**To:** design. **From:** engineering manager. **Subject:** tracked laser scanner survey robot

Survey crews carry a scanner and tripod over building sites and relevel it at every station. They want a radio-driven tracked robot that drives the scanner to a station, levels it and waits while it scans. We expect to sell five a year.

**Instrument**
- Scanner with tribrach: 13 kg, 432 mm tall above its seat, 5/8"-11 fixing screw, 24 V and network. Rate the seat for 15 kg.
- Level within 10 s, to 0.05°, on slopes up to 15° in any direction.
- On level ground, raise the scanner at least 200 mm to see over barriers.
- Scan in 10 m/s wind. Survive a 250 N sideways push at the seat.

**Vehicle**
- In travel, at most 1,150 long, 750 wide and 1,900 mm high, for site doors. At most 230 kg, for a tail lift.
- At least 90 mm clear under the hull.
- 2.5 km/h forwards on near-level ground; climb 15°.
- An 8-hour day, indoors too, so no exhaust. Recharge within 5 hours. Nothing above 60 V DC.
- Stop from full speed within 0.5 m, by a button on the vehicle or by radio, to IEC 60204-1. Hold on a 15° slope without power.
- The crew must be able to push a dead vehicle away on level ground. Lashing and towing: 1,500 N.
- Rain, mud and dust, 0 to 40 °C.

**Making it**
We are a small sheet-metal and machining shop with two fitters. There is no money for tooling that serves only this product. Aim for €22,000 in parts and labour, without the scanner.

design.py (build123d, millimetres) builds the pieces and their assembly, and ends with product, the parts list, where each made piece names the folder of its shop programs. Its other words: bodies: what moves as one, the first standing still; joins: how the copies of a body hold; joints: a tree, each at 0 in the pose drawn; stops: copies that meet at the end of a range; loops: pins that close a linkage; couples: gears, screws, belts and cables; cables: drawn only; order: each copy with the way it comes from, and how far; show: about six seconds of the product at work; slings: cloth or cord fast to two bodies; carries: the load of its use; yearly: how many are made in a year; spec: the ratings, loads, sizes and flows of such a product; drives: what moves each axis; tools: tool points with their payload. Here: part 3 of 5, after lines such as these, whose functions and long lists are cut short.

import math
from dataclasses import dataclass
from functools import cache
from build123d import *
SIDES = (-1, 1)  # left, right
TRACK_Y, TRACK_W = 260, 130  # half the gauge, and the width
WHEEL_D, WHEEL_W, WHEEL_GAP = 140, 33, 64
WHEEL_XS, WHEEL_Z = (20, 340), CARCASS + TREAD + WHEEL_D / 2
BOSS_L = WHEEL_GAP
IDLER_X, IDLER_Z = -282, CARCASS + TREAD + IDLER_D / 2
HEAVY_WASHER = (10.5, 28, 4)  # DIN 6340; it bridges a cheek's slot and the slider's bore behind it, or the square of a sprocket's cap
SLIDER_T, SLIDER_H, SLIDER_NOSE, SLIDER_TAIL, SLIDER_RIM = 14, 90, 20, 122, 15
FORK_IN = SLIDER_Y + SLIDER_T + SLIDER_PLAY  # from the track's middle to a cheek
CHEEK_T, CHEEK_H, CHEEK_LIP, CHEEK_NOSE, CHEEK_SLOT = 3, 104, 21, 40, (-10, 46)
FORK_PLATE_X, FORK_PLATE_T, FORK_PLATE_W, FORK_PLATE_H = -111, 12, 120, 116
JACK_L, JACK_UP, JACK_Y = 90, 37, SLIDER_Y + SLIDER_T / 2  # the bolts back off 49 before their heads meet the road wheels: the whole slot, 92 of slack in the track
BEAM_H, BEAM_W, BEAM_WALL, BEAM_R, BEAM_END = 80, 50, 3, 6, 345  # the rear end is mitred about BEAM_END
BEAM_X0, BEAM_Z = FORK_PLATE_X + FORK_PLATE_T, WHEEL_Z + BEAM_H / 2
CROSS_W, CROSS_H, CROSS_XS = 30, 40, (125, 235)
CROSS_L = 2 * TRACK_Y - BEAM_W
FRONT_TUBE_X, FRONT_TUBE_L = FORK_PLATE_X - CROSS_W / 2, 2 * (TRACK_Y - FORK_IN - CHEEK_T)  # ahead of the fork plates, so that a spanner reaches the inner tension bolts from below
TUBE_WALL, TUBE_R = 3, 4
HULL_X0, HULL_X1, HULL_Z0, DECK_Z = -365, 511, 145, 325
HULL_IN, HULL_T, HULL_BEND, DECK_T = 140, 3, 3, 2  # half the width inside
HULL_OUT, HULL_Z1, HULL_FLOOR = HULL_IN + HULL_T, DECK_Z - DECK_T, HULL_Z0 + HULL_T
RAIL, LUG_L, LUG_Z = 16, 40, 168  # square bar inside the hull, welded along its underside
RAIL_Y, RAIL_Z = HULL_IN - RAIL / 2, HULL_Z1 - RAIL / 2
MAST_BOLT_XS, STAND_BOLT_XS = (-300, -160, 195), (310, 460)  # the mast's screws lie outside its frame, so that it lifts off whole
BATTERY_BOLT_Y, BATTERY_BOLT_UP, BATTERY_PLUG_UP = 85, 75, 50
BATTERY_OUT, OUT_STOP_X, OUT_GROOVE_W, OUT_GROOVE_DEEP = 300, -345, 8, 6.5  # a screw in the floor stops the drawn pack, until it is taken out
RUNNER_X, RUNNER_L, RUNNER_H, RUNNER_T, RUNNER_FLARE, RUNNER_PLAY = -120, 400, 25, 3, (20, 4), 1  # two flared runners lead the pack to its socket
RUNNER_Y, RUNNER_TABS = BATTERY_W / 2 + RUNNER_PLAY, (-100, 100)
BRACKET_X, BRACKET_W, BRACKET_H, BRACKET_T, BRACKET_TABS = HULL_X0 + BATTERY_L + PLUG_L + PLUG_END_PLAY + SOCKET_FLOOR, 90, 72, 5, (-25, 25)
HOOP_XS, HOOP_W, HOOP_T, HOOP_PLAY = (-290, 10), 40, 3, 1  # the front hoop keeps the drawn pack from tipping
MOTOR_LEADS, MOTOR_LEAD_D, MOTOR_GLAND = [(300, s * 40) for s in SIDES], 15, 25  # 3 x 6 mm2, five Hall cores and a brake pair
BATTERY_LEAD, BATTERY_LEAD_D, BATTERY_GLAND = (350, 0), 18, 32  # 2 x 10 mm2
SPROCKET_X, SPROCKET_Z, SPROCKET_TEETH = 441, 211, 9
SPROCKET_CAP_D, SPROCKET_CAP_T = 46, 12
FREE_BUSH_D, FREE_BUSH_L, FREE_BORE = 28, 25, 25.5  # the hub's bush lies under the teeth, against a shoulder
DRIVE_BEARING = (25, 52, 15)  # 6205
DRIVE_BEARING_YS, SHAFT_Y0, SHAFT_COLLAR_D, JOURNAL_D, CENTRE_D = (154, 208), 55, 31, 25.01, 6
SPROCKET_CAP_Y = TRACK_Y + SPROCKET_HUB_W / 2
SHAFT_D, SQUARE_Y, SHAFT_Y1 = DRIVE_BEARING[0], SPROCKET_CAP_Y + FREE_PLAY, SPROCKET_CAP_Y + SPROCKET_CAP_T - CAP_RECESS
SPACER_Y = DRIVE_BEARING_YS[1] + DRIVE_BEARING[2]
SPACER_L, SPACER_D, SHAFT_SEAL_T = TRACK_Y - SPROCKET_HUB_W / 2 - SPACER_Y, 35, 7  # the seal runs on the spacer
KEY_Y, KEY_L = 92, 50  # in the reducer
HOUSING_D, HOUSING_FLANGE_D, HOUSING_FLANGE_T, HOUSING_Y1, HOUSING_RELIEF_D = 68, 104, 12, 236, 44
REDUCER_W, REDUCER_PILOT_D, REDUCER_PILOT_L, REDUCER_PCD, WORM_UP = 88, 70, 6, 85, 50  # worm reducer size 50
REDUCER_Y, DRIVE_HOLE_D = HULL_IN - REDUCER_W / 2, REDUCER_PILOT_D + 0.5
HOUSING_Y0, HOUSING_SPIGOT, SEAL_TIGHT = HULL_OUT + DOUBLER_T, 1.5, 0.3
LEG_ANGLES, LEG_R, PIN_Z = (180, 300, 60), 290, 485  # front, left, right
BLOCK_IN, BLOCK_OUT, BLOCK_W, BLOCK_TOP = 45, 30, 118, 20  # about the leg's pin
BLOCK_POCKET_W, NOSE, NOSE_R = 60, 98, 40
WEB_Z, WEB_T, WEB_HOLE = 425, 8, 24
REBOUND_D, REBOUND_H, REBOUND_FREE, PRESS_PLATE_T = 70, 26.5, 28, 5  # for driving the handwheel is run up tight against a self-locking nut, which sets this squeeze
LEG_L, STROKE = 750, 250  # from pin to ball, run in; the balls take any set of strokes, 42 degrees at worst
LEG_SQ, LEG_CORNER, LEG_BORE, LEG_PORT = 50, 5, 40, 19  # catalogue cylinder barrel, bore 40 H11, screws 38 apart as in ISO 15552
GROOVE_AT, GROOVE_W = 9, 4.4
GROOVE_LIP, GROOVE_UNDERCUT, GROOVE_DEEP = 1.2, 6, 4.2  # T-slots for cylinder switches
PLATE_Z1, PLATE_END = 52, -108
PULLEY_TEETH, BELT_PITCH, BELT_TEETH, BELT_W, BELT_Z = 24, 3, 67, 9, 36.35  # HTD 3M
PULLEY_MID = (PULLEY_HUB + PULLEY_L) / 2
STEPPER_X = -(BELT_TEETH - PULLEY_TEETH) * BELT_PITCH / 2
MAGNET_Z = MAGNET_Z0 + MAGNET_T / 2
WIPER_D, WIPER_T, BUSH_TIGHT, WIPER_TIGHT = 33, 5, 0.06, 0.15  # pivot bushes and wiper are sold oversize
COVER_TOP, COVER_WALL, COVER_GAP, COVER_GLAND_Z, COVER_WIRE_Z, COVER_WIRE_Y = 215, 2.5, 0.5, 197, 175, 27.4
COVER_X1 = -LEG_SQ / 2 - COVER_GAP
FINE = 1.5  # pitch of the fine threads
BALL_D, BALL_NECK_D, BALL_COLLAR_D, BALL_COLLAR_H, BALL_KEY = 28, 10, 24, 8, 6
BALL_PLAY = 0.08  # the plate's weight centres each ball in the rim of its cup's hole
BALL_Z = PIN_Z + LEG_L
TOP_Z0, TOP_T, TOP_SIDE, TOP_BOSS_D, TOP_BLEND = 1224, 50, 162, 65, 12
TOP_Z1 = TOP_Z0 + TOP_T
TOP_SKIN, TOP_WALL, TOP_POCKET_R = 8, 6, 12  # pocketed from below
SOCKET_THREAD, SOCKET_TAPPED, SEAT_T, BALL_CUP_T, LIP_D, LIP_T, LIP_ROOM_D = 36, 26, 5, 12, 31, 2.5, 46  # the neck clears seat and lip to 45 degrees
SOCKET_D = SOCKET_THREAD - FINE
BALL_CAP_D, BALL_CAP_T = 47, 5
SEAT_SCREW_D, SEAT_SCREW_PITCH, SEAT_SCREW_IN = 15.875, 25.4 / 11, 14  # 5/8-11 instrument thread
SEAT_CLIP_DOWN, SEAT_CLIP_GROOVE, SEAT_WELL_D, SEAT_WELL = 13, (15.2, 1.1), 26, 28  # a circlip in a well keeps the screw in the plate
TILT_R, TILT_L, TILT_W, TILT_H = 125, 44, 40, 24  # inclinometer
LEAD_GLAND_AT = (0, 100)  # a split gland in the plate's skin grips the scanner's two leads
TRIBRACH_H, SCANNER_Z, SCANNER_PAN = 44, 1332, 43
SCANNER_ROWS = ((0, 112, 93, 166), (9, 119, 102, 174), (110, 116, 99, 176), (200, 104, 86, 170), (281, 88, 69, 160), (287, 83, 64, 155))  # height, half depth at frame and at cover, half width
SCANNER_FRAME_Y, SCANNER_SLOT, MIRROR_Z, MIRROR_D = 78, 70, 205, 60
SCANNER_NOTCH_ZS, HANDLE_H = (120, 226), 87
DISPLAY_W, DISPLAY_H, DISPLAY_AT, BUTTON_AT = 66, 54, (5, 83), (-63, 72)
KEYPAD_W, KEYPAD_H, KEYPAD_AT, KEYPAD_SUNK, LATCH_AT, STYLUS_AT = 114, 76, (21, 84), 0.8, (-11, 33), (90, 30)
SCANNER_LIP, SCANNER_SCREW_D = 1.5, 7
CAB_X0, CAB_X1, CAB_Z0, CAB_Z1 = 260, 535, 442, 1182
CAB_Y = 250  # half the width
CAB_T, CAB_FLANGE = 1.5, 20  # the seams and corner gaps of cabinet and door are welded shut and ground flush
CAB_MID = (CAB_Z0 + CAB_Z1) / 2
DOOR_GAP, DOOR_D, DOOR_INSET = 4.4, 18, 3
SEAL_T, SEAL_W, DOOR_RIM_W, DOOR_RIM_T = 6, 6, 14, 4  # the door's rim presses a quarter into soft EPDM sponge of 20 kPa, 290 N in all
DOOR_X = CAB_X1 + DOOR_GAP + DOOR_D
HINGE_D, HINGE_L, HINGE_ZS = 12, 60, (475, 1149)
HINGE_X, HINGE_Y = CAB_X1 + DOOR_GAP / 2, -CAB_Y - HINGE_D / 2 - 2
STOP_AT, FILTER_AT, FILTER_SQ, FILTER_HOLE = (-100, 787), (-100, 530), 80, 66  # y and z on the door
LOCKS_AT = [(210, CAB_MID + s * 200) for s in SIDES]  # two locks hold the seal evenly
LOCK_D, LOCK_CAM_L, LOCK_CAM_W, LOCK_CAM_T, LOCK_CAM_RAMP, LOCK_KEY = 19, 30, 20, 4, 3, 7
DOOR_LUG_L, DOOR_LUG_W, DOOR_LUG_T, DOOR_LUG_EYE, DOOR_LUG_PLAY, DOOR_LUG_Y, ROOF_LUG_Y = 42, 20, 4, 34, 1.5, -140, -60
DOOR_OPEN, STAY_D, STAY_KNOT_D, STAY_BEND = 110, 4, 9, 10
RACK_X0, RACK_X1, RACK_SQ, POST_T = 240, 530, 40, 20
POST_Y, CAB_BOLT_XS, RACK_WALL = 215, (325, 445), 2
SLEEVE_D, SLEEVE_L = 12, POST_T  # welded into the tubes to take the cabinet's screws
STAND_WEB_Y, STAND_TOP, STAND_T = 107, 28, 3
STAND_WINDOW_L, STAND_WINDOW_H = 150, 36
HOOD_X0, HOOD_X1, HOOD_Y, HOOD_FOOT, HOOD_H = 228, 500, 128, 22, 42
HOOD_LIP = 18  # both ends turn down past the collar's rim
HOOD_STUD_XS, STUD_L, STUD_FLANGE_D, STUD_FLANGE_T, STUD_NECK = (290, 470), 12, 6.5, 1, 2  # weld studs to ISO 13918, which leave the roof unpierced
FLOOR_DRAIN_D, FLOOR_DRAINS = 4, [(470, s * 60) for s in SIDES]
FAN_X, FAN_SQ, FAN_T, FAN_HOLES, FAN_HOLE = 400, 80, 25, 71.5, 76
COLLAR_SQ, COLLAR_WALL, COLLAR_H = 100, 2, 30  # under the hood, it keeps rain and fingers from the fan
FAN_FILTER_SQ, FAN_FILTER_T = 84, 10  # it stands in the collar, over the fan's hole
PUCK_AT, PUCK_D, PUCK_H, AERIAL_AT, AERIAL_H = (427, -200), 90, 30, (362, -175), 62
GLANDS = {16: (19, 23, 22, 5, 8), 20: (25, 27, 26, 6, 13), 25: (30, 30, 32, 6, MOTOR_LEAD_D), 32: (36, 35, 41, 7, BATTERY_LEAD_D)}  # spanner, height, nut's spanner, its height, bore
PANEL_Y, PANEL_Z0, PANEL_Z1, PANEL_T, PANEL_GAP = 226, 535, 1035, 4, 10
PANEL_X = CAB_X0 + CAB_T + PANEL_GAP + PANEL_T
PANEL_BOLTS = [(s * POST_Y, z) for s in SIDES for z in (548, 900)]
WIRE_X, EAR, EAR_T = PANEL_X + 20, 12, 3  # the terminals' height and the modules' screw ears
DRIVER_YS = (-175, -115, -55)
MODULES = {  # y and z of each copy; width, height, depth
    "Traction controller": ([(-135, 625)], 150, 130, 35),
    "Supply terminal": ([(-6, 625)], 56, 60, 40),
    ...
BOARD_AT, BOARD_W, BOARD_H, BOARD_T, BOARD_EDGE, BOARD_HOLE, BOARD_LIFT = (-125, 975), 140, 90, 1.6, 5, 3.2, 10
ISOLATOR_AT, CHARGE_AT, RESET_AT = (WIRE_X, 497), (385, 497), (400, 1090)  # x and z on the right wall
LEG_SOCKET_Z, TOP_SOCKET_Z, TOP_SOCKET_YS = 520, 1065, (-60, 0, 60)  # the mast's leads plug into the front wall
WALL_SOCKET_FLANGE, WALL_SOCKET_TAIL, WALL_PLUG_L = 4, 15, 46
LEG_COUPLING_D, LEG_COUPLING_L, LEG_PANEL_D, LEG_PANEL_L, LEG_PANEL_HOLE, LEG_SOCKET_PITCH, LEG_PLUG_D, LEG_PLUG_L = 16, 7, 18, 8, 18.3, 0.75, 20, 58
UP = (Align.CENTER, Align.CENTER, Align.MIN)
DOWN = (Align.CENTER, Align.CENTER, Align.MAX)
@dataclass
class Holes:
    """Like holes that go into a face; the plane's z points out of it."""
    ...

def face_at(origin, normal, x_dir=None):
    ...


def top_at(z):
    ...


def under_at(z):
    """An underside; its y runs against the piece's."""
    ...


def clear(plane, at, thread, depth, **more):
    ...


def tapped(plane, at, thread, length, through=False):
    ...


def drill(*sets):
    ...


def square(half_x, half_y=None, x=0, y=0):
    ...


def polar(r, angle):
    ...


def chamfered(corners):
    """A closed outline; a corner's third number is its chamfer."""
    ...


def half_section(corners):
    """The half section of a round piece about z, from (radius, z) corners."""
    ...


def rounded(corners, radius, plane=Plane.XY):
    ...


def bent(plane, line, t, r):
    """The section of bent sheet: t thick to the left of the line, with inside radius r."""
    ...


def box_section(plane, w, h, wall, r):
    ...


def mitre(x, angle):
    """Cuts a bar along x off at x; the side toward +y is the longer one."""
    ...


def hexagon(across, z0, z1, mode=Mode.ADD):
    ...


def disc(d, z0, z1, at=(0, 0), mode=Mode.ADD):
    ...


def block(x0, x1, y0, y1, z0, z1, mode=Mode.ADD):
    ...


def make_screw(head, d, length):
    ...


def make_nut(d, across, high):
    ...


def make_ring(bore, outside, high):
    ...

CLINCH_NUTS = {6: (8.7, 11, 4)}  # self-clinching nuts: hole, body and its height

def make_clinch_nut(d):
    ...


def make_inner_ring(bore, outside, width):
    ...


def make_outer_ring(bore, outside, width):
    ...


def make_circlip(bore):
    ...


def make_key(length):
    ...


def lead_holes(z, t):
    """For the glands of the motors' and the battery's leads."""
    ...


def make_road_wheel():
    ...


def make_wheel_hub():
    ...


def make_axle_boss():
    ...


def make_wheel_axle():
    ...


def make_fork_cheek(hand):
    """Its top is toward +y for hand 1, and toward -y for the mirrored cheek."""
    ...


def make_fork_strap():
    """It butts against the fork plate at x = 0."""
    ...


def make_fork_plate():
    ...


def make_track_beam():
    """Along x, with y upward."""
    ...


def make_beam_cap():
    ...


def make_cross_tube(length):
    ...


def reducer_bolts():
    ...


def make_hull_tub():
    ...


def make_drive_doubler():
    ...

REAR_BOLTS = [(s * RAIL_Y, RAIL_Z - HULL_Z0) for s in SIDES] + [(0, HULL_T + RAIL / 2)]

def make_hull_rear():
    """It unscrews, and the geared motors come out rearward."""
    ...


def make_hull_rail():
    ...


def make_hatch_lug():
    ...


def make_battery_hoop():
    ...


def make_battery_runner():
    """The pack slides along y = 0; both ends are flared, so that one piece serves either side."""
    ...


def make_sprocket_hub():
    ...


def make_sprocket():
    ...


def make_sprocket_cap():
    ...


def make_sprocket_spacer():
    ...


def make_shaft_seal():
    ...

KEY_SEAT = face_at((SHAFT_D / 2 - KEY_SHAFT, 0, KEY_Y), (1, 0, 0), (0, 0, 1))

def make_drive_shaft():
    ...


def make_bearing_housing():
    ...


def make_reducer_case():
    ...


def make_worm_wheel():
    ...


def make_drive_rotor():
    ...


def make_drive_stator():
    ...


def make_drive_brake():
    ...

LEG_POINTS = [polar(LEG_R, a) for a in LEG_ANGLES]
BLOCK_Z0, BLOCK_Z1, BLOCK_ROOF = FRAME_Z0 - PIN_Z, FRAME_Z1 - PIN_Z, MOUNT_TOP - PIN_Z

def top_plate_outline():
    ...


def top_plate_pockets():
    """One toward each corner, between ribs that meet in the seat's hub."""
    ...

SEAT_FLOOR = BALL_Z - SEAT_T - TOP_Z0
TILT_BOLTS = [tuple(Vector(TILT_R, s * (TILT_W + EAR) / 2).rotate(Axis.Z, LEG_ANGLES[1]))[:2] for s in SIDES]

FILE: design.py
def top_plate_holes():
    return {"sockets": Holes(top_at(TOP_T), LEG_POINTS, SOCKET_THREAD, TOP_T - SEAT_FLOOR, tap=SOCKET_TAPPED, fine=FINE),
            "seat": Holes(top_at(TOP_T), [(0, 0)], 16.5, TOP_T, through=True), "tilt": tapped(top_at(TOP_T), TILT_BOLTS, 4, TOP_SKIN, through=True),
            "leads": Holes(top_at(TOP_T), [LEAD_GLAND_AT], 20, TOP_SKIN, True, TOP_SKIN, FINE)}


@cache
def make_top_plate():
    with BuildPart() as plate:
        extrude(top_plate_outline(), TOP_T)
        for pocket in top_plate_pockets():
            extrude(pocket, TOP_T - TOP_SKIN, mode=Mode.SUBTRACT)
        disc(SEAT_WELL_D, TOP_T - SEAT_WELL, TOP_T, mode=Mode.SUBTRACT)
        drill(*top_plate_holes().values(), Holes(under_at(0), LEG_POINTS, LIP_D, SEAT_FLOOR, counter=(LIP_ROOM_D, SEAT_FLOOR - LIP_T)))
    return plate.part


SOCKET_R = (BALL_D + BALL_PLAY) / 2


def ball_shell_half(thick):
    """The seat under the ball or, upside down, the cup that bears on it; the two meet at its equator."""
    with BuildSketch(Plane.XZ) as half:
        Polygon(*chamfered([(0, -thick), (SOCKET_D / 2 - 0.05, -thick, 0.5), (SOCKET_D / 2 - 0.05, 0), (0, 0)]), align=None)
        Circle(SOCKET_R, mode=Mode.SUBTRACT)
    return half.sketch


@cache
def make_ball_seat():
    with BuildPart() as seat:
        revolve(ball_shell_half(SEAT_T), Axis.Z)
    return seat.part


@cache
def make_ball_cup():
    with BuildPart() as cup:
        revolve(ball_shell_half(BALL_CUP_T), Axis.Z)
    return cup.part


BALL_CAP_Z = TOP_Z1 - BALL_Z + 0.3  # the flange stands clear, so that the plug clamps cup and seat
BALL_CAP_THREAD = (BALL_CAP_Z - SOCKET_TAPPED + 2, BALL_CAP_Z - 4)
GREASE_D, GREASE_TOP = 18, 24  # grease room over the ball


def ball_cap_half():
    plug, major, (start, end) = SOCKET_D / 2 - 0.35, SOCKET_THREAD / 2, BALL_CAP_THREAD
    return half_section([(GREASE_D / 2, BALL_CUP_T), (plug, BALL_CUP_T, 0.5), (plug, start), (major, start + major - plug), (major, end), (plug, end), (plug, BALL_CAP_Z), (BALL_CAP_D / 2, BALL_CAP_Z),
                         (BALL_CAP_D / 2, BALL_CAP_Z + BALL_CAP_T, 1.5), (0, BALL_CAP_Z + BALL_CAP_T), (0, GREASE_TOP), (GREASE_D / 2, GREASE_TOP)])


def ball_cap_holes():
    """Two for a face spanner, and a plugged one for the stud's key and for grease."""
    top = BALL_CAP_Z + BALL_CAP_T
    return [Holes(top_at(top), [(s * 11, 0) for s in SIDES], 4, 5), tapped(top_at(top), [(0, 0)], 10, top - GREASE_TOP, through=True)]


@cache
def make_ball_cap():
    with BuildPart() as cap:
        revolve(ball_cap_half(), Axis.Z)
        drill(*ball_cap_holes())
    return cap.part


@cache
def make_inclinometer():
    with BuildPart() as sensor:
        Box(TILT_L, TILT_W, TILT_H, align=UP)
        Box(TILT_L / 2, TILT_W + 2 * EAR, EAR_T, align=UP)
        with Locations(face_at((TILT_L / 2, 0, TILT_H / 2), (1, 0, 0))):
            Cylinder(6, 10, align=UP)
        drill(clear(top_at(EAR_T), [(0, s * (TILT_W + EAR) / 2) for s in SIDES], 4, EAR_T))
    return sensor.part


# ---------------------------------------------------------------- the bought instrument

TRIBRACH_FEET = [polar(58, a + 45) for a in (0, 120, 240)]
SCANNER_STUDS = [polar(34, a) for a in LEG_ANGLES]
POT_D, POT_H, POT_HUB_D, POT_HUB_H = 104, SCANNER_Z - TOP_Z1 - TRIBRACH_H - 1, 70, 30


@cache
def make_tribrach():
    with BuildPart() as tribrach:
        with BuildSketch(top_at(0), top_at(TRIBRACH_H - 18)):
            Circle(56)
            with Locations(*TRIBRACH_FEET):
                Circle(20)
        extrude(amount=9)
        disc(108, TRIBRACH_H - 12, TRIBRACH_H)
        disc(30, 0, 16)
        for foot in TRIBRACH_FEET:  # foot screws
            disc(12, 0, TRIBRACH_H - 4, foot)
            disc(32, 12, 23, foot)
        drill(Holes(under_at(0), [(0, 0)], SEAT_SCREW_D, 15), Holes(top_at(TRIBRACH_H), SCANNER_STUDS, 11, 14))
    return tribrach.part


@cache
def make_seat_screw():
    with BuildPart() as screw:
        disc(SEAT_SCREW_D, -TOP_T - SEAT_SCREW_IN, 0)
        disc(28, 0, 22)
        with PolarLocations(15.5, 8):
            Cylinder(3, 22, align=UP, mode=Mode.SUBTRACT)
        floor, wide = SEAT_CLIP_GROOVE
        with Locations((0, 0, SEAT_CLIP_DOWN - TOP_T)):
            Cylinder(SEAT_SCREW_D, wide, align=DOWN, mode=Mode.SUBTRACT)
            Cylinder(floor / 2, wide, align=DOWN)
    return screw.part


@cache
def make_seat_circlip():
    inner, (wide, lug, hole, gap) = SEAT_CLIP_GROOVE[0] / 2, (2.2, 3.7, 1.7, 3.3)  # DIN 471
    with BuildPart() as clip:
        with BuildSketch():
            with Locations((0, 0.2 * wide)):
                Circle(inner + 0.8 * wide)
            Rectangle(gap + 4 * hole, inner + lug, align=(Align.CENTER, Align.MAX))
            Circle(inner + lug, mode=Mode.INTERSECT)
            Circle(inner, mode=Mode.SUBTRACT)
            Rectangle(gap, 2 * inner, align=(Align.CENTER, Align.MAX), mode=Mode.SUBTRACT)
            with Locations(*[(s * (gap / 2 + hole), hole - inner - 0.8 * lug) for s in SIDES]):
                Circle(hole / 2, mode=Mode.SUBTRACT)
        extrude(amount=1)
    return clip.part


@cache
def make_scanner_base():
    with BuildPart() as base:
        disc(POT_D, 0, POT_H)
        disc(POT_HUB_D, 0, POT_H + POT_HUB_H)
        disc(POT_HUB_D + 12, POT_H + POT_HUB_H - 10, POT_H + POT_HUB_H)
        block(-22, 22, 0, POT_D / 2 + 12, 0, POT_H)  # power and network sockets
        for stud in SCANNER_STUDS:
            disc(11, -13, 0, stud)
    return base.part


def scanner_skin(section):
    """A body through all rows: smooth up the sides, bevelled at both ends."""
    wires = [Pos(0, 0, row[0]) * section(*row[1:]) for row in SCANNER_ROWS]
    for part, ruled in ((wires[:2], True), (wires[1:-1], False), (wires[-2:], True)):
        add(Solid.make_loft(part, ruled))


def scanner_frame_section(deep, *_):
    y = SCANNER_FRAME_Y
    return Wire.make_polygon([(s * x, s * v) for s in SIDES for x, v in ((deep - 1, -y), (deep + 2, -y + 24), (deep - 2, 0), (deep + 2, y - 24), (deep - 1, y))])


def scanner_cover_section(deep, narrow, wide):
    y, crown = -SCANNER_FRAME_Y, 6
    right = [(deep + SCANNER_LIP, y), (deep + SCANNER_LIP, y - 7), (deep - 1, y - 8), (narrow + 1, crown + 8 - wide), (narrow - 7, crown - wide)]
    left = [(-x, v) for x, v in right]
    return Wire([*Wire.make_polygon(left[::-1] + right, close=False).edges(), Edge.make_three_point_arc(right[-1], (0, -wide), left[-1])])


SCANNER_H = SCANNER_ROWS[-1][0]
MIRROR_AXIS = face_at((0, 0, MIRROR_Z), (0, 1, 0))


@cache
def make_scanner_frame():
    with BuildPart() as frame:
        scanner_skin(scanner_frame_section)
        with BuildSketch(Plane.XZ):  # the beam's slot, over a saddle
            Polygon((-140, -10), (-100, -10), (-16, MIRROR_Z - 45), (16, MIRROR_Z - 45), (100, -10), (140, -10), (140, SCANNER_H + 1), (-140, SCANNER_H + 1), align=None)
        extrude(amount=SCANNER_SLOT / 2, both=True, mode=Mode.SUBTRACT)
        disc(POT_HUB_D + 0.1, 0, POT_HUB_H - 1, mode=Mode.SUBTRACT)
        disc(POT_HUB_D + 12.1, POT_HUB_H - 11.1, POT_HUB_H - 0.9, mode=Mode.SUBTRACT)
        with Locations(MIRROR_AXIS):
            Cylinder(10.05, SCANNER_SLOT / 2 + 30.1, align=UP, mode=Mode.SUBTRACT)
        with Locations(MIRROR_AXIS.offset(SCANNER_SLOT / 2 + 19.9)):
            Cylinder(15.05, 10.2, align=UP, mode=Mode.SUBTRACT)
    return frame.part


def scanner_shell():
    with BuildPart() as shell:
        scanner_skin(scanner_cover_section)
    return shell.part


def scanner_inlay_room():
    """The long pointed recess down the cover, 3 under its face."""
    with BuildPart() as room:
        with BuildSketch(Plane.XZ.offset(SCANNER_FRAME_Y)):
            with BuildLine():
                top = Line((-20, SCANNER_ROWS[-2][0] - 1), (20, SCANNER_ROWS[-2][0] - 1))
                RadiusArc(top @ 1, (3, 138), 520)
                Line((3, 138), (-3, 138))
                RadiusArc((-3, 138), top @ 0, 520)
            make_face()
        extrude(amount=120)
        add(Pos(0, 3, 0) * scanner_shell(), mode=Mode.SUBTRACT)
    return room.part


DISPLAY_Y = 6 - SCANNER_ROWS[2][3]


def scanner_keypad_room():
    """The shallow field round the display and its keys."""
    with BuildPart() as room:
        with BuildSketch(Plane.XZ.offset(SCANNER_FRAME_Y)):
            with Locations(KEYPAD_AT):
                RectangleRounded(KEYPAD_W, KEYPAD_H, 5)
        extrude(amount=120)
        add(Pos(0, KEYPAD_SUNK, 0) * scanner_shell(), mode=Mode.SUBTRACT)
    return room.part


def scanner_cover(display):
    with BuildPart() as cover:
        add(scanner_shell())
        add(scanner_inlay_room(), mode=Mode.SUBTRACT)
        for z, x in zip(SCANNER_NOTCH_ZS, (101, 84)):  # screw notches, and the heads in them
            with Locations(*[face_at((s * x, -SCANNER_FRAME_Y - 22, z), (0, -1, 0)) for s in SIDES]):
                Cylinder(6, 90, align=UP, mode=Mode.SUBTRACT)
                Cylinder(SCANNER_SCREW_D / 2, 3, align=UP)
                Cylinder(SCANNER_SCREW_D / 5, 3, align=UP, mode=Mode.SUBTRACT)
        if display:
            add(scanner_keypad_room(), mode=Mode.SUBTRACT)
            with Locations(face_at((DISPLAY_AT[0], DISPLAY_Y, DISPLAY_AT[1]), (0, -1, 0))):
                Box(DISPLAY_W, DISPLAY_H, 10, align=UP, mode=Mode.SUBTRACT)
                with Locations(*[(DISPLAY_W / 2 + x, z, -2) for x, z in ((22, 26), (32, -2), (22, -21))]):  # status lamp, socket and key
                    Cylinder(6, 12, align=UP, mode=Mode.SUBTRACT)
                    Cylinder(4.5, 2.5, align=UP)
            with Locations(face_at((BUTTON_AT[0], DISPLAY_Y + 2, BUTTON_AT[1]), (0, -1, 0))):
                Cylinder(11, 10, align=UP, mode=Mode.SUBTRACT)
            with Locations(face_at((LATCH_AT[0], DISPLAY_Y, LATCH_AT[1]), (0, -1, 0))):  # the battery door's catch
                Cone(9, 6, 7, align=UP)
            with Locations(face_at((STYLUS_AT[0], DISPLAY_Y + 12, STYLUS_AT[1]), (0, -1, 0))):
                Box(16, 7, 20, align=UP, mode=Mode.SUBTRACT)
    return cover.part


@cache
def make_scanner_display_cover():
    return scanner_cover(True)


@cache
def make_scanner_plain_cover():
    return scanner_cover(False)


@cache
def make_scanner_inlay():
    with BuildPart() as inlay:
        add(scanner_inlay_room())
        add(Pos(0, 1, 0) * scanner_shell(), mode=Mode.INTERSECT)
    return inlay.part


@cache
def make_scanner_display():
    with BuildPart() as display:
        Box(DISPLAY_W, DISPLAY_H, 3, align=UP)
    return display.part


@cache
def make_scanner_button():
    with BuildPart() as button:
        Cylinder(11, 7, align=UP)
        fillet(button.edges().sort_by(Axis.Z)[-1], 2)
    return button.part


@cache
def make_scanner_handle():
    foot, top = SCANNER_FRAME_Y, 56
    with BuildPart() as handle:
        with BuildSketch(Plane.YZ) as loop:
            Polygon((-foot, 0), (-top, HANDLE_H), (top, HANDLE_H), (foot, 0), (foot - 26, 0), (top - 14, HANDLE_H - 20), (14 - top, HANDLE_H - 20), (26 - foot, 0), align=None)
            fillet(loop.vertices().group_by(Axis.Y)[-1], 24)
            fillet(loop.vertices().filter_by(lambda v: abs(v.Y - HANDLE_H + 20) < 0.01), 12)
        extrude(amount=25, both=True)
        with BuildSketch(Plane.XZ):
            Polygon((-24, 0), (24, 0), (13, HANDLE_H + 1), (-13, HANDLE_H + 1), align=None)
        extrude(amount=foot, both=True, mode=Mode.INTERSECT)
        fillet(handle.edges().filter_by(lambda e: e.center().Z > 1 and abs(e.center().X) > 5), 5)
        with Locations((0, foot - 9, HANDLE_H / 4)):  # the lever that frees it
            Cylinder(7, 44, rotation=(0, 90, 0))
    return handle.part


@cache
def make_scanner_mirror():
    with BuildPart() as rotor:
        disc(MIRROR_D, -SCANNER_SLOT / 2 + 2, SCANNER_SLOT / 2 - 1)
        split(bisect_by=Plane((0, 0, 0), z_dir=(1, 0, 1)))
        disc(20, SCANNER_SLOT / 2 - 1, SCANNER_SLOT / 2 + 30)
        disc(30, SCANNER_SLOT / 2 + 20, SCANNER_SLOT / 2 + 30)
    return rotor.part


# ---------------------------------------------------------------- cabinet frame

RACK_Z = CAB_Z0 - RACK_SQ / 2
RACK_L, RACK_W, RACK_MID = RACK_X1 - RACK_X0 - RACK_SQ, 2 * CAB_Y - RACK_SQ, (RACK_X0 + RACK_X1) / 2  # between the tubes' middles
POST_L = CAB_Z1 - CAB_Z0 - RACK_SQ / 2
CAB_BOLTS = [(x, s * RACK_W / 2) for s in SIDES for x in CAB_BOLT_XS]


@cache
def make_cabinet_stand():
    high, foot = CAB_Z0 - RACK_SQ - DECK_Z, HULL_OUT + 2
    with BuildPart() as stand:
        extrude(bent(Plane.YZ.offset(RACK_X0 - RACK_MID), [(STAND_WEB_Y - STAND_TOP + STAND_T, high - STAND_T), (STAND_WEB_Y, high - STAND_T), (STAND_WEB_Y, 0), (foot, 0)], STAND_T, HULL_BEND), RACK_X1 - RACK_X0, dir=(1, 0, 0))
        drill(clear(top_at(STAND_T), [(x - RACK_MID, RAIL_Y) for x in STAND_BOLT_XS], 8, STAND_T))
        with BuildSketch(face_at((0, STAND_WEB_Y, high / 2), (0, 1, 0))):
            RectangleRounded(STAND_WINDOW_L, STAND_WINDOW_H, 12)
        extrude(amount=STAND_T, mode=Mode.SUBTRACT)
    return stand.part


def rack_tube(length, depth, holes):
    """Along x, mitred at both ends, with the frame's outside toward +y."""
    with BuildPart() as tube:
        extrude(box_section(Plane.YZ, RACK_SQ, depth, RACK_WALL, TUBE_R), length, both=True)
        for end in SIDES:
            mitre(end * length / 2, 45)
        drill(*holes)
    return tube.part

def rack_side_holes():
    return [Holes(top_at(RACK_SQ / 2), [(x - RACK_MID, 0) for x in CAB_BOLT_XS], SLEEVE_D, RACK_WALL, through=True)]


@cache
def make_rack_side():
    return rack_tube(RACK_L, RACK_SQ, rack_side_holes())


@cache
def make_rack_end():
    return rack_tube(RACK_W, RACK_SQ, [])


@cache
def make_rack_top():
    return rack_tube(2 * POST_Y, POST_T, [])


def rack_post_holes():
    at = [(z - CAB_Z0, 0) for y, z in PANEL_BOLTS if y > 0]
    return [Holes(top_at(POST_T / 2), at, SLEEVE_D, POST_T, through=True)]


@cache
def make_rack_post():
    with BuildPart() as post:
        extrude(box_section(Plane.YZ, RACK_SQ, POST_T, RACK_WALL, TUBE_R), POST_L + RACK_SQ)
        mitre(POST_L, 45)
        drill(*rack_post_holes())
    return post.part


def tapped_sleeve_section():
    r = SLEEVE_D / 2 - 0.05
    return [(0, -SLEEVE_L), (r, -SLEEVE_L, 0.5), (r, 0, RACK_WALL), (0, 0)]  # the weld fills the chamfer, and is dressed flush


def tapped_sleeve_holes():
    return [tapped(top_at(0), [(0, 0)], 6, SLEEVE_L, through=True)]


@cache
def make_tapped_sleeve():
    with BuildPart() as sleeve:
        revolve(half_section(tapped_sleeve_section()), Axis.Z)
        drill(*tapped_sleeve_holes())
    return sleeve.part


# ---------------------------------------------------------------- cabinet

WALL_SOCKETS = [(y, LEG_SOCKET_Z) for y in DRIVER_YS] + [(y, TOP_SOCKET_Z) for y in TOP_SOCKET_YS]
HOOD_STUDS = [(x, s * (HOOD_Y + HOOD_FOOT / 2 + 1)) for s in SIDES for x in HOOD_STUD_XS]
FAN_BOLTS = square(FAN_HOLES / 2, x=FAN_X)


@cache
def make_cabinet_shell():
    half = [(CAB_X1, CAB_Y - CAB_FLANGE), (CAB_X1, CAB_Y), (CAB_X0, CAB_Y)]
    with BuildPart() as shell:
        extrude(bent(top_at(CAB_Z0 + CAB_T), half + [(x, -y) for x, y in half[::-1]], CAB_T, CAB_T), CAB_Z1 - CAB_Z0 - 2 * CAB_T, dir=(0, 0, 1))
        front = face_at((CAB_X0 + CAB_T, 0, 0), (1, 0, 0))
        drill(clear(front, PANEL_BOLTS, 6, CAB_T), Holes(front, WALL_SOCKETS[:3], LEG_PANEL_HOLE, CAB_T), Holes(front, WALL_SOCKETS[3:], 16.2, CAB_T),
              Holes(face_at((0, CAB_Y, 0), (0, 1, 0)), [(x, -z) for x, z in (ISOLATOR_AT, CHARGE_AT, RESET_AT)], 22.3, CAB_T))
    return shell.part


def cabinet_end(way, holes):
    """Roof or floor: its outer face lies on z = 0, and its flange turns the given way, between the shell's flanges."""
    half, relief = CAB_Y - CAB_FLANGE - 0.5, 2
    line = [(CAB_X1 - 10, 0), (CAB_X1, 0), (CAB_X1, way * CAB_FLANGE)][::way]
    with BuildPart() as end:
        with BuildSketch():
            with Locations(((CAB_X0 + CAB_X1) / 2, 0)):
                RectangleRounded(CAB_X1 - CAB_X0, 2 * CAB_Y, 2 * CAB_T)
            with Locations((CAB_X1, 0)):
                Rectangle(10, 2 * (half + relief), mode=Mode.SUBTRACT)
        extrude(amount=way * CAB_T)
        extrude(bent(Plane.XZ, line, CAB_T, CAB_T), half, both=True)
        drill(*holes)
    return end.part


@cache
def make_cabinet_floor():
    return cabinet_end(1, [clear(top_at(CAB_T), CAB_BOLTS, 6, CAB_T), Holes(top_at(CAB_T), FLOOR_DRAINS, FLOOR_DRAIN_D, CAB_T), *lead_holes(CAB_T, CAB_T)])


@cache
def make_cabinet_roof():
    top = top_at(0)
    return cabinet_end(-1, [Holes(top, at, d, CAB_T) for at, d in (([(FAN_X, 0)], FAN_HOLE), (FAN_BOLTS, 5), ([PUCK_AT, AERIAL_AT], 12.2))])


@cache
def make_fan_collar():
    with BuildPart() as collar:
        extrude(box_section(Plane.XY, COLLAR_SQ, COLLAR_SQ, COLLAR_WALL, 0), COLLAR_H)
    return collar.part


@cache
def make_roof_hood():
    half, relief = [(-HOOD_Y - HOOD_FOOT, 0), (CAB_T - HOOD_Y, 0), (CAB_T - HOOD_Y, HOOD_H - CAB_T)], 2 * CAB_T
    with BuildPart() as hood:
        extrude(bent(Plane.YZ.offset(HOOD_X0 + relief), half + [(-y, z) for y, z in half[::-1]], CAB_T, CAB_T), HOOD_X1 - HOOD_X0 - 2 * relief, dir=(1, 0, 0))
        extrude(bent(Plane.XZ, [(HOOD_X1, HOOD_H - HOOD_LIP), (HOOD_X1, HOOD_H), (HOOD_X0, HOOD_H), (HOOD_X0, HOOD_H - HOOD_LIP)], CAB_T, CAB_T), HOOD_Y - relief, both=True)
        drill(Holes(top_at(CAB_T), HOOD_STUDS, STUD_FLANGE_D + 0.5, CAB_T))
    return hood.part


DOOR_W, DOOR_H = 2 * (CAB_Y - DOOR_INSET), CAB_Z1 - CAB_Z0 - 2 * DOOR_INSET


def on_door(at):
    """From y and z of the product to the door's own x and y."""
    return at[0], at[1] - CAB_MID


@cache
def make_door():
    """A shallow pan whose outer face lies on z = 0."""
    with BuildPart() as door:
        for plane, across, along in ((Plane.XZ, DOOR_W, DOOR_H), (Plane.YZ, DOOR_H, DOOR_W)):
            extrude(bent(plane, [(across / 2, DOOR_RIM_T - DOOR_D), (across / 2, 0), (-across / 2, 0), (-across / 2, DOOR_RIM_T - DOOR_D)], CAB_T, CAB_T), along / 2 - 2 * CAB_T, both=True)
        drill(Holes(top_at(0), [on_door(STOP_AT)], 22.3, CAB_T), Holes(top_at(0), [on_door(at) for at in LOCKS_AT], LOCK_D + 0.2, CAB_T))
        with Locations(on_door(FILTER_AT)):
            Box(FILTER_HOLE, FILTER_HOLE, 2 * CAB_T, mode=Mode.SUBTRACT)
    return door.part


def door_frame(inset, wide):
    with BuildSketch() as frame:
        RectangleRounded(DOOR_W - 2 * inset, DOOR_H - 2 * inset, 3)
        RectangleRounded(DOOR_W - 2 * (inset + wide), DOOR_H - 2 * (inset + wide), 3, mode=Mode.SUBTRACT)
    return frame.sketch


@cache
def make_door_rim():
    with BuildPart() as rim:
        extrude(door_frame(0, DOOR_RIM_W), DOOR_RIM_T)
    return rim.part


@cache
def make_door_seal():
    with BuildPart() as seal:
        extrude(door_frame((DOOR_RIM_W - SEAL_W) / 2, SEAL_W), SEAL_T)
    return seal.part


@cache
def make_door_lug():
    """It stands on its edge at x = 0."""
    with BuildPart() as lug:
        with BuildSketch() as outline:
            Rectangle(DOOR_LUG_L, DOOR_LUG_W, align=(Align.MIN, Align.CENTER))
            fillet(outline.vertices().group_by(Axis.X)[-1], 4)
        extrude(amount=DOOR_LUG_T)
        drill(Holes(top_at(DOOR_LUG_T), [(DOOR_LUG_EYE, 0)], STAY_D + 1, DOOR_LUG_T))
    return lug.part


STAY_X, DOOR_LUG_Z, ROOF_EYE_Z = DOOR_X - CAB_T - DOOR_LUG_EYE, CAB_Z1 - CAB_FLANGE - DOOR_LUG_PLAY - DOOR_LUG_W / 2, CAB_Z1 - CAB_T - DOOR_LUG_EYE


@cache
def make_door_stay():
    """As it hangs in the shut cabinet, between two knots; it is taut when the door stands open."""
    hinge_axis = Axis((HINGE_X, HINGE_Y, 0), (0, 0, -1))
    taut = (Vector(STAY_X, DOOR_LUG_Y, DOOR_LUG_Z).rotate(hinge_axis, DOOR_OPEN) - Vector(STAY_X, ROOF_LUG_Y, ROOF_EYE_Z)).length
    y0, y1 = DOOR_LUG_Y + STAY_BEND, ROOF_LUG_Y - STAY_BEND
    r, knot = (y1 - y0) / 2, DOOR_LUG_T + STAY_KNOT_D / 2
    low = (DOOR_LUG_Z + ROOF_EYE_Z - taut + math.pi * (r + STAY_BEND)) / 2 - STAY_BEND
    with BuildPart() as stay:
        with BuildLine(Plane.YZ.offset(STAY_X)) as way:
            Line((DOOR_LUG_Y - knot, DOOR_LUG_Z), (DOOR_LUG_Y, DOOR_LUG_Z))
            RadiusArc((DOOR_LUG_Y, DOOR_LUG_Z), (y0, DOOR_LUG_Z - STAY_BEND), STAY_BEND)
            Line((y0, DOOR_LUG_Z - STAY_BEND), (y0, low))
            ThreePointArc((y0, low), (y0 + r, low - r), (y1, low))
            Line((y1, low), (y1, ROOF_EYE_Z - STAY_BEND))
            RadiusArc((y1, ROOF_EYE_Z - STAY_BEND), (ROOF_LUG_Y, ROOF_EYE_Z), STAY_BEND)
            Line((ROOF_LUG_Y, ROOF_EYE_Z), (ROOF_LUG_Y + knot, ROOF_EYE_Z))
        with BuildSketch(face_at((STAY_X, DOOR_LUG_Y - knot, DOOR_LUG_Z), (0, 1, 0))):
            Circle(STAY_D / 2)
        sweep(path=way.line)
        for y, z, side in ((DOOR_LUG_Y, DOOR_LUG_Z, -1), (ROOF_LUG_Y, ROOF_EYE_Z, 1)):
            with Locations(face_at((STAY_X, y + side * DOOR_LUG_T, z), (0, side, 0))):
                Cylinder(STAY_KNOT_D / 2, STAY_KNOT_D, align=UP)
    return stay.part


def module_bolts(name):
    places, wide, _, _ = MODULES[name]
    return [(y + s * (wide + EAR) / 2, z) for y, z in places for s in SIDES]


BOARD_BOLTS = [(k * (BOARD_W / 2 - BOARD_EDGE), s * (BOARD_H / 2 - BOARD_EDGE)) for k in (-1, 0, 1) for s in SIDES]
MODULE_BOLTS = [p for name in MODULES for p in module_bolts(name)]
BOARD_POSTS = [(BOARD_AT[0] + x, BOARD_AT[1] + y) for x, y in BOARD_BOLTS]


def mounting_plate_holes():
    return [tapped(top_at(0), MODULE_BOLTS, 4, PANEL_T, through=True), tapped(top_at(0), BOARD_POSTS, 3, PANEL_T, through=True)]


@cache
def make_mounting_plate():
    with BuildPart() as plate:
        with BuildSketch():
            with Locations((0, (PANEL_Z0 + PANEL_Z1) / 2)):
                RectangleRounded(2 * PANEL_Y, PANEL_Z1 - PANEL_Z0, 5)
        extrude(amount=-PANEL_T)
        drill(clear(top_at(0), PANEL_BOLTS, 6, PANEL_T), *mounting_plate_holes())
    return plate.part


@cache
def make_levelling_board():
    with BuildPart() as board:
        Box(BOARD_W, BOARD_H, BOARD_T, align=UP)
        drill(Holes(top_at(BOARD_T), BOARD_BOLTS, BOARD_HOLE, BOARD_T))
    return board.part


# Bought fittings of the cabinet


@cache
def make_module(name):
    """A cased unit with a terminal strip along its top and its bottom and a screw ear at each side."""
    _, wide, high, deep = MODULES[name]
    with BuildPart() as module:
        Box(wide, high - 16, deep, align=UP)
        chamfer(module.edges().group_by(Axis.Z)[-1], 2)
        Box(wide - 2, high, deep - 4 if deep > 70 else 28, align=UP)
        Box(wide + 2 * EAR, 14, EAR_T, align=UP)
        if wide > 90:
            with Locations((0, 0, deep)):
                with GridLocations(10, 1, wide // 10 - 1, 1):  # cooling fins
                    Box(5, high, 10, mode=Mode.SUBTRACT)
        drill(clear(top_at(EAR_T), [(s * (wide + EAR) / 2, 0) for s in SIDES], 4, EAR_T))
    return module.part


def hinge_leaf(z0, z1, way, reach):
    disc(HINGE_D, z0, z1)
    block(*sorted((way * 3.5, way * 15)), 1, reach, z0, z1)


@cache
def make_hinge_pin_half():
    with BuildPart() as half:
        hinge_leaf(-HINGE_L / 2, 0, -1, -CAB_Y - HINGE_Y)
        disc(7, 0, 22)
    return half.part


@cache
def make_hinge_door_half():
    with BuildPart() as half:
        hinge_leaf(0, HINGE_L / 2, 1, DOOR_INSET - CAB_Y - HINGE_Y)
        disc(7.1, 0, 23, mode=Mode.SUBTRACT)
    return half.part


LOCK_CAM_Z = CAB_X1 - CAB_T - DOOR_X  # the cam bears behind the shell's flange


@cache
def make_lock_barrel():
    with BuildPart() as barrel:
        disc(24, 0, 3)
        disc(LOCK_D, LOCK_CAM_Z + 0.1, 0)
        disc(12.1, LOCK_CAM_Z, 3, mode=Mode.SUBTRACT)
        disc(15.1, 0.9, 3, mode=Mode.SUBTRACT)
    return barrel.part


@cache
def make_lock_plug():
    with BuildPart() as plug:
        disc(12, LOCK_CAM_Z, 3)
        disc(15, 1, 3)
        block(-4, 4, -4, 4, LOCK_CAM_Z - LOCK_CAM_T, LOCK_CAM_Z)
        block(-LOCK_KEY / 2, LOCK_KEY / 2, -LOCK_KEY / 2, LOCK_KEY / 2, -6, 3, Mode.SUBTRACT)  # for the square key
    return plug.part


@cache
def make_lock_cam():
    half = LOCK_CAM_W / 2
    with BuildPart() as cam:
        extrude(rounded([(-8, -half), (LOCK_CAM_L, -half), (LOCK_CAM_L, half), (-8, half)], 4, top_at(LOCK_CAM_Z - LOCK_CAM_T)), LOCK_CAM_T)
        with BuildSketch(Plane.YZ.offset(10)):  # ramps that draw the door in
            for s in SIDES:
                Polygon(*[(s * 2, LOCK_CAM_Z), (s * half, LOCK_CAM_Z - LOCK_CAM_RAMP), (s * half, LOCK_CAM_Z)][::s], align=None)
        extrude(amount=LOCK_CAM_L, mode=Mode.SUBTRACT)
        block(-4, 4, -4, 4, LOCK_CAM_Z - LOCK_CAM_T, LOCK_CAM_Z, Mode.SUBTRACT)
        hexagon(10, LOCK_CAM_Z - LOCK_CAM_T - 4, LOCK_CAM_Z - LOCK_CAM_T)  # its screw
    return cam.part


@cache
def make_stop_button_body():
    with BuildPart() as body:
        disc(29.5, 0, 11)
        disc(22, -16, 0)
        disc(18, 0, 11, mode=Mode.SUBTRACT)
    return body.part


@cache
def make_stop_button_head():
    with BuildPart() as head:
        revolve(half_section([(0, 0), (9, 0), (9, 14), (15, 14), (15, 20), (20, 25), (20, 39, 4), (0, 39)]), Axis.Z)
    return head.part


@cache
def make_stop_button_contacts():
    with BuildPart() as contacts:
        block(-15, 15, -20, 20, -47, -16)
    return contacts.part


@cache
def make_filter_vent():
    with BuildPart() as vent:
        Box(FILTER_SQ, FILTER_SQ, 17, align=UP)
        chamfer(vent.edges().group_by(Axis.Z)[-1], 2)
        Box(FILTER_HOLE - 0.2, FILTER_HOLE - 0.2, 10, align=DOWN)
        for s in SIDES:  # barbs behind the door
            with BuildSketch(Plane.XZ):
                Polygon((s * (FILTER_HOLE / 2 - 1), -CAB_T), (s * (FILTER_HOLE / 2 + 0.6), -CAB_T), (s * (FILTER_HOLE / 2 - 1), -10), align=None)
            extrude(amount=8, both=True)
        Box(FILTER_HOLE - 3, FILTER_HOLE - 3, 26, mode=Mode.SUBTRACT)
        with Locations((0, 0, 15)):
            with GridLocations(1, 9, 1, 7):
                Box(FILTER_HOLE - 6, 4.5, 6, mode=Mode.SUBTRACT)
    return vent.part


@cache
def make_fan():
    with BuildPart() as fan:
        with BuildSketch():
            RectangleRounded(FAN_SQ, FAN_SQ, 4)
            Circle(FAN_HOLE / 2, mode=Mode.SUBTRACT)
            Circle(17)
            with PolarLocations(FAN_HOLE / 4, 7):
                Rectangle(FAN_HOLE / 2 + 1, 2)
        extrude(amount=-FAN_T)
        drill(Holes(top_at(0), square(FAN_HOLES / 2), 3.8, FAN_T))
    return fan.part


@cache
def make_fan_filter():
    """A slotted grille over a mat; the mat is left out"""
    with BuildPart() as grille:
        with BuildSketch():
            RectangleRounded(FAN_FILTER_SQ, FAN_FILTER_SQ, 4)
        extrude(amount=FAN_FILTER_T)
        disc(FAN_HOLE, 0, FAN_FILTER_T - 2, mode=Mode.SUBTRACT)
        with BuildSketch():
            with GridLocations(1, 6, 1, 12):
                Rectangle(FAN_HOLE, 4)
            Circle(FAN_HOLE / 2 - 1, mode=Mode.INTERSECT)
        extrude(amount=FAN_FILTER_T, mode=Mode.SUBTRACT)
        drill(Holes(top_at(FAN_FILTER_T), square(FAN_HOLES / 2), 5, FAN_FILTER_T))
    return grille.part


ISOLATOR_DEEP = 42


@cache
def make_isolator():
    with BuildPart() as switch:
        disc(50, -CAB_T - ISOLATOR_DEEP + 8, -CAB_T)
        disc(22, -CAB_T, 14)
        block(-4, 4, -9, 9, 14, 30)
        for s in SIDES:
            disc(10, -CAB_T - ISOLATOR_DEEP, -CAB_T - 10, (0, s * 15))
    return switch.part


CHARGE_DEEP, RESET_DEEP = 20, 30


@cache
def make_charge_socket():
    """With its cap on."""
    with BuildPart() as socket:
        revolve(half_section([(0, -CHARGE_DEEP), (11, -CHARGE_DEEP, 1), (11, 0), (15, 0), (15, 3), (11, 3), (11, 5), (14, 5), (14, 17, 2), (0, 17)]), Axis.Z)
    return socket.part


@cache
def make_reset_button():
    with BuildPart() as button:
        revolve(half_section([(0, -RESET_DEEP), (9, -RESET_DEEP), (9, -16), (11, -16), (11, 0), (12.5, 0), (12.5, 2.2, 1), (8.5, 2.2), (8.5, 2.5), (0, 2.5)]), Axis.Z)
    return button.part


@cache
def make_wall_socket():
    with BuildPart() as socket:
        disc(20, 0, WALL_SOCKET_FLANGE)
        disc(16, -WALL_SOCKET_TAIL, 0)
        disc(12, WALL_SOCKET_FLANGE - 9, WALL_SOCKET_FLANGE, mode=Mode.SUBTRACT)
    return socket.part


@cache
def make_wall_plug():
    """The shoulder of its threaded ring lies on z = 0."""
    with BuildPart() as plug:
        revolve(half_section([(0, -8), (6, -8, 0.5), (6, 0), (10, 0, 0.5), (10, 8, 0.5), (9, 8), (9, WALL_PLUG_L - 10), (6, WALL_PLUG_L), (0, WALL_PLUG_L)]), Axis.Z)
    return plug.part


@cache
def make_leg_socket():
    with BuildPart() as socket:
        disc(LEG_PANEL_D + 4, 0, WALL_SOCKET_FLANGE)
        disc(LEG_COUPLING_D, WALL_SOCKET_FLANGE, WALL_SOCKET_FLANGE + LEG_COUPLING_L)
        disc(LEG_PANEL_D, -LEG_PANEL_L, 0)
        disc(LEG_COUPLING_D - 3, -WALL_SOCKET_TAIL, 0)  # solder cups
    return socket.part


@cache
def make_leg_plug():
    """The end of its coupling ring lies on z = 0."""
    r, bore, ring = LEG_PLUG_D / 2, LEG_COUPLING_D / 2, 2 * LEG_COUPLING_L
    with BuildPart() as plug:
        revolve(half_section([(0, LEG_COUPLING_L + 1), (bore, LEG_COUPLING_L + 1), (bore, 0), (r, 0, 0.5), (r, ring, 0.5), (r - 1, ring), (r - 1, LEG_PLUG_L - 10), (6, LEG_PLUG_L), (0, LEG_PLUG_L)]), Axis.Z)
    return plug.part


@cache
def make_satellite_antenna():
    with BuildPart() as puck:
        revolve(half_section([(0, -12), (6, -12), (6, 0), (PUCK_D / 2, 0), (PUCK_D / 2, PUCK_H - 8, 3), (PUCK_D / 4, PUCK_H), (0, PUCK_H)]), Axis.Z)
    return puck.part


@cache
def make_radio_aerial():
    with BuildPart() as aerial:
        revolve(half_section([(0, -12), (6, -12), (6, 0), (10, 0), (10, 8), (3.5, 16), (3, AERIAL_H, 1), (0, AERIAL_H)]), Axis.Z)
    return aerial.part


# ---------------------------------------------------------------- places

FLIP = Rot(180, 0, 0)


def across(x, y, z, way):
    """A place whose z runs across the vehicle, the given way."""
    return face_at((x, y, z), (0, way, 0)).location


def facing(x, y, z, way=1):
    """A place whose z runs along the vehicle; its x is the product's y."""
    return face_at((x, y, z), (way, 0, 0), (0, way, 0)).location


def up(z, at=(0, 0)):
    return Pos(*at, z)


DRIVES = [across(SPROCKET_X, 0, SPROCKET_Z, s) for s in SIDES]
GEAR_MOTORS = [across(SPROCKET_X, s * REDUCER_Y, SPROCKET_Z, -1) for s in SIDES]
AXLES = [across(x, s * TRACK_Y, WHEEL_Z, s) for s in SIDES for x in WHEEL_XS]
WHEELS = [axle * turn for axle in AXLES for turn in (Pos(), FLIP)]  # outer, inner
IDLERS = [across(IDLER_X, s * TRACK_Y, IDLER_Z, s) for s in SIDES]
FORKS = [idler * turn for idler in IDLERS for turn in (Pos(), FLIP)]
STRAPS = [Pos(FORK_PLATE_X, s * TRACK_Y, IDLER_Z) * turn * up(CHEEK_H / 2) for s in SIDES for turn in (Pos(), FLIP)]  # upper, lower
BEAM_CAPS = [Pos(BEAM_END, s * TRACK_Y, BEAM_Z) * Rot(0, 45, 0) for s in SIDES]
JACKS = [facing(BEAM_X0, s * TRACK_Y + w * JACK_Y, IDLER_Z + JACK_UP) for s in SIDES for w in SIDES]
JACK_OUT = IDLER_X + SLIDER_TAIL + JACK_L - BEAM_X0
HATCH, HULL_REAR = facing(HULL_X0, 0, HULL_Z0, -1), facing(HULL_X1, 0, HULL_Z0)
BRACKET = facing(BRACKET_X, 0, HULL_FLOOR + BATTERY_PLUG_UP, -1)
RUNNERS = [Pos(RUNNER_X, s * RUNNER_Y, HULL_FLOOR) * Rot(0, 0, turn) for s, turn in zip(SIDES, (180, 0))]
LUGS = [Pos(HULL_X0, s * RAIL_Y, LUG_Z) for s in SIDES] + [Pos(HULL_X1, 0, HULL_FLOOR + RAIL / 2) * Rot(0, 0, 180)]
LEGS = [Rot(0, 0, a) * Pos(LEG_R, 0, PIN_Z) for a in LEG_ANGLES]
PINS = [leg * across(0, 0, 0, 1) for leg in LEGS]
PIN_TAILS = [pin * FLIP * up(BLOCK_W / 2) for pin in PINS]
STEPPERS = [leg * Pos(STEPPER_X, 0, PLATE_Z1) for leg in LEGS]
PULLEYS = [leg * place for leg in LEGS for place in (up(BELT_Z - PULLEY_MID), Pos(STEPPER_X, 0, BELT_Z + PULLEY_MID) * FLIP)]  # on the screw, on the stepper
GROMMETS = [leg * facing(COVER_X1, s * COVER_WIRE_Y, COVER_WIRE_Z) for leg in LEGS for s in SIDES]
COVER_GLANDS = [leg * facing(PLATE_END, 0, COVER_GLAND_Z, -1) for leg in LEGS]
SWITCHES = [leg * Rot(0, 0, turn) * Pos(side * GROOVE_AT, LEG_SQ / 2 - GROOVE_DEEP, MAGNET_Z + rise) for leg in LEGS for turn, side, rise in ((0, 1, 0), (180, -1, STROKE))]  # home, top
BALLS = [leg * up(LEG_L) for leg in LEGS]
TIE = LEGS[0] * facing(NOSE, 0, BLOCK_Z1)
TILT = Rot(0, 0, LEG_ANGLES[1]) * Pos(TILT_R, 0, TOP_Z1 - TOP_SKIN) * Rot(0, 180, 0)
SCANNER = up(SCANNER_Z) * Rot(0, 0, SCANNER_PAN)
REBOUND_Z = WEB_Z + WEB_T
HANDWHEEL_Z = REBOUND_Z + REBOUND_H + PRESS_PLATE_T
PANEL, DOOR, CAB_FRONT = facing(PANEL_X, 0, 0), facing(DOOR_X, 0, 0), [facing(CAB_X0, y, z, -1) for y, z in WALL_SOCKETS]
BOARD = PANEL * up(BOARD_LIFT, BOARD_AT)
ISOLATOR, CHARGE, RESET = (across(x, CAB_Y, z, 1) for x, z in (ISOLATOR_AT, CHARGE_AT, RESET_AT))
DOOR_LUGS = [face_at((DOOR_X - CAB_T, DOOR_LUG_Y, DOOR_LUG_Z), (0, -1, 0), (-1, 0, 0)).location, face_at((STAY_X, ROOF_LUG_Y, CAB_Z1 - CAB_T), (0, 1, 0), (0, 0, -1)).location]
DOOR_HINGE = Pos(HINGE_X, HINGE_Y, HINGE_ZS[0]) * FLIP
LOCKS = [DOOR * Pos(*at) for at in LOCKS_AT]
LEAD_WALLS = [(up(DECK_Z), DECK_T), (up(CAB_Z0) * FLIP, CAB_T)]  # deck, cabinet's floor
MOTOR_GLANDS = [(Pos(*p) * wall, t) for wall, t in LEAD_WALLS for p in MOTOR_LEADS]
BATTERY_GLANDS = [(Pos(*BATTERY_LEAD) * wall, t) for wall, t in LEAD_WALLS]
OUT_STOP = Pos(OUT_STOP_X, 0, HULL_Z0) * FLIP
SLEEVES = [up(CAB_Z0, p) for p in CAB_BOLTS] + [facing(CAB_X0, y, z) for y, z in PANEL_BOLTS]


def modules(name):
    return [PANEL * Pos(*p) * make_module(name) for p in MODULES[name][0]]


def gland_nut(size):
    return make_nut(size, *GLANDS[size][2:4])


if __name__ == "__main__":
    assembly = Compound(children=[
        Pos() * make_hull_tub(),  # Hull tub-1
        HULL_REAR * make_hull_rear(),  # Hull rear-1
        *[HULL_REAR * up(HULL_T, p) * make_screw("button", 6, 16) for p in REAR_BOLTS],  # Rear screw
        *[across(SPROCKET_X, y, SPROCKET_Z, -1) * make_drive_doubler() for y in (-HULL_OUT, HOUSING_Y0)],  # Drive doubler
        *[Pos(HULL_X0, s * RAIL_Y, RAIL_Z) * make_hull_rail() for s in SIDES],  # Hull rail
        *[place * make_hatch_lug() for place in LUGS],  # Hatch lug
        *[Pos(x, 0, HULL_FLOOR) * make_battery_hoop() for x in HOOP_XS],  # Battery hoop
        *[place * make_battery_runner() for place in RUNNERS],  # Battery runner
        OUT_STOP * make_clinch_nut(6),  # Out-stop nut-1
        OUT_STOP * up(CLINCH_NUTS[6][2]) * make_screw("cap", 6, 12),  # Out-stop screw-1
        *[Pos(x, 0, HULL_Z0 - CROSS_H / 2) * Rot(0, 0, 90) * make_cross_tube(CROSS_L) for x in CROSS_XS],  # Cross tube
        Pos(FRONT_TUBE_X, 0, HULL_Z0 - CROSS_H / 2) * Rot(0, 0, 90) * make_cross_tube(FRONT_TUBE_L),  # Front tube-1
        *[across(0, s * TRACK_Y, BEAM_Z, -1) * make_track_beam() for s in SIDES],  # Track beam
        *[place * make_beam_cap() for place in BEAM_CAPS],  # Beam cap
        *[axle * make_axle_boss() for axle in AXLES],  # Axle boss
        *[facing(FORK_PLATE_X, s * TRACK_Y, IDLER_Z) * make_fork_plate() for s in SIDES],  # Fork plate
        *[fork * up(FORK_IN) * make_fork_cheek(1) for fork in (FORKS[0], FORKS[3])],  # Fork cheek
        *[fork * up(FORK_IN) * make_fork_cheek(-1) for fork in (FORKS[1], FORKS[2])],  # Mirrored cheek
        *[place * make_fork_strap() for place in STRAPS],  # Fork strap
        *[place * make_reducer_case() for place in GEAR_MOTORS],  # Reducer case
        *[place * make_worm_wheel() for place in GEAR_MOTORS],  # Worm wheel
        *[place * Pos(0, WORM_UP) * turn * Pos(0, -WORM_UP) * make_drive_stator() for place, turn in zip(GEAR_MOTORS, (Pos(), FLIP))],  # Drive stator
        *[place * make_drive_rotor() for place in GEAR_MOTORS],  # Drive rotor
        *[place * make_drive_brake() for place in GEAR_MOTORS],  # Drive brake
        *[drive * make_bearing_housing() for drive in DRIVES],  # Bearing housing
        *[drive * up(HOUSING_Y0 + HOUSING_FLANGE_T, p) * make_screw("cap", 8, 35) for drive in DRIVES for p in reducer_bolts()],  # Housing screw
        *[drive * make_drive_shaft() for drive in DRIVES],  # Drive shaft
        *[drive * up(y) * make_inner_ring(*DRIVE_BEARING) for drive in DRIVES for y in DRIVE_BEARING_YS],  # Drive bearing inner
        *[drive * up(y) * make_outer_ring(*DRIVE_BEARING) for drive in DRIVES for y in DRIVE_BEARING_YS],  # Drive bearing outer
        *[drive * up(SPACER_Y) * make_circlip(DRIVE_BEARING[1]) for drive in DRIVES],  # Drive circlip
        *[drive * up(HOUSING_Y1 - SHAFT_SEAL_T) * make_shaft_seal() for drive in DRIVES],  # Shaft seal
        *[drive * KEY_SEAT.location * make_key(KEY_L) for drive in DRIVES],  # Reducer key
        *[drive * up(SPACER_Y) * make_sprocket_spacer() for drive in DRIVES],  # Sprocket spacer
        *[drive * up(TRACK_Y) * make_sprocket_hub() for drive in DRIVES],  # Sprocket hub
        *[drive * up(TRACK_Y) * make_sprocket() for drive in DRIVES],  # Sprocket
        *[drive * up(TRACK_Y - FREE_BUSH_L / 2) * make_ring(SHAFT_D, FREE_BUSH_D + BUSH_TIGHT, FREE_BUSH_L) for drive in DRIVES],  # Sprocket bush
        *[drive * up(SPROCKET_CAP_Y) * make_sprocket_cap() for drive in DRIVES],  # Sprocket cap
        *[drive * up(SPROCKET_CAP_Y + SPROCKET_CAP_T) * make_ring(*HEAVY_WASHER) for drive in DRIVES],  # Sprocket washer
        *[drive * up(SPROCKET_CAP_Y + SPROCKET_CAP_T + HEAVY_WASHER[2]) * make_screw("hex", 10, 25) for drive in DRIVES],  # Sprocket bolt
        *[axle * make_wheel_axle() for axle in AXLES],  # Wheel axle
        *[wheel * up(WHEEL_GAP / 2) * make_road_wheel() for wheel in WHEELS],  # Road wheel
        *[wheel * up(BOSS_L / 2) * make_wheel_hub() for wheel in WHEELS],  # Wheel hub
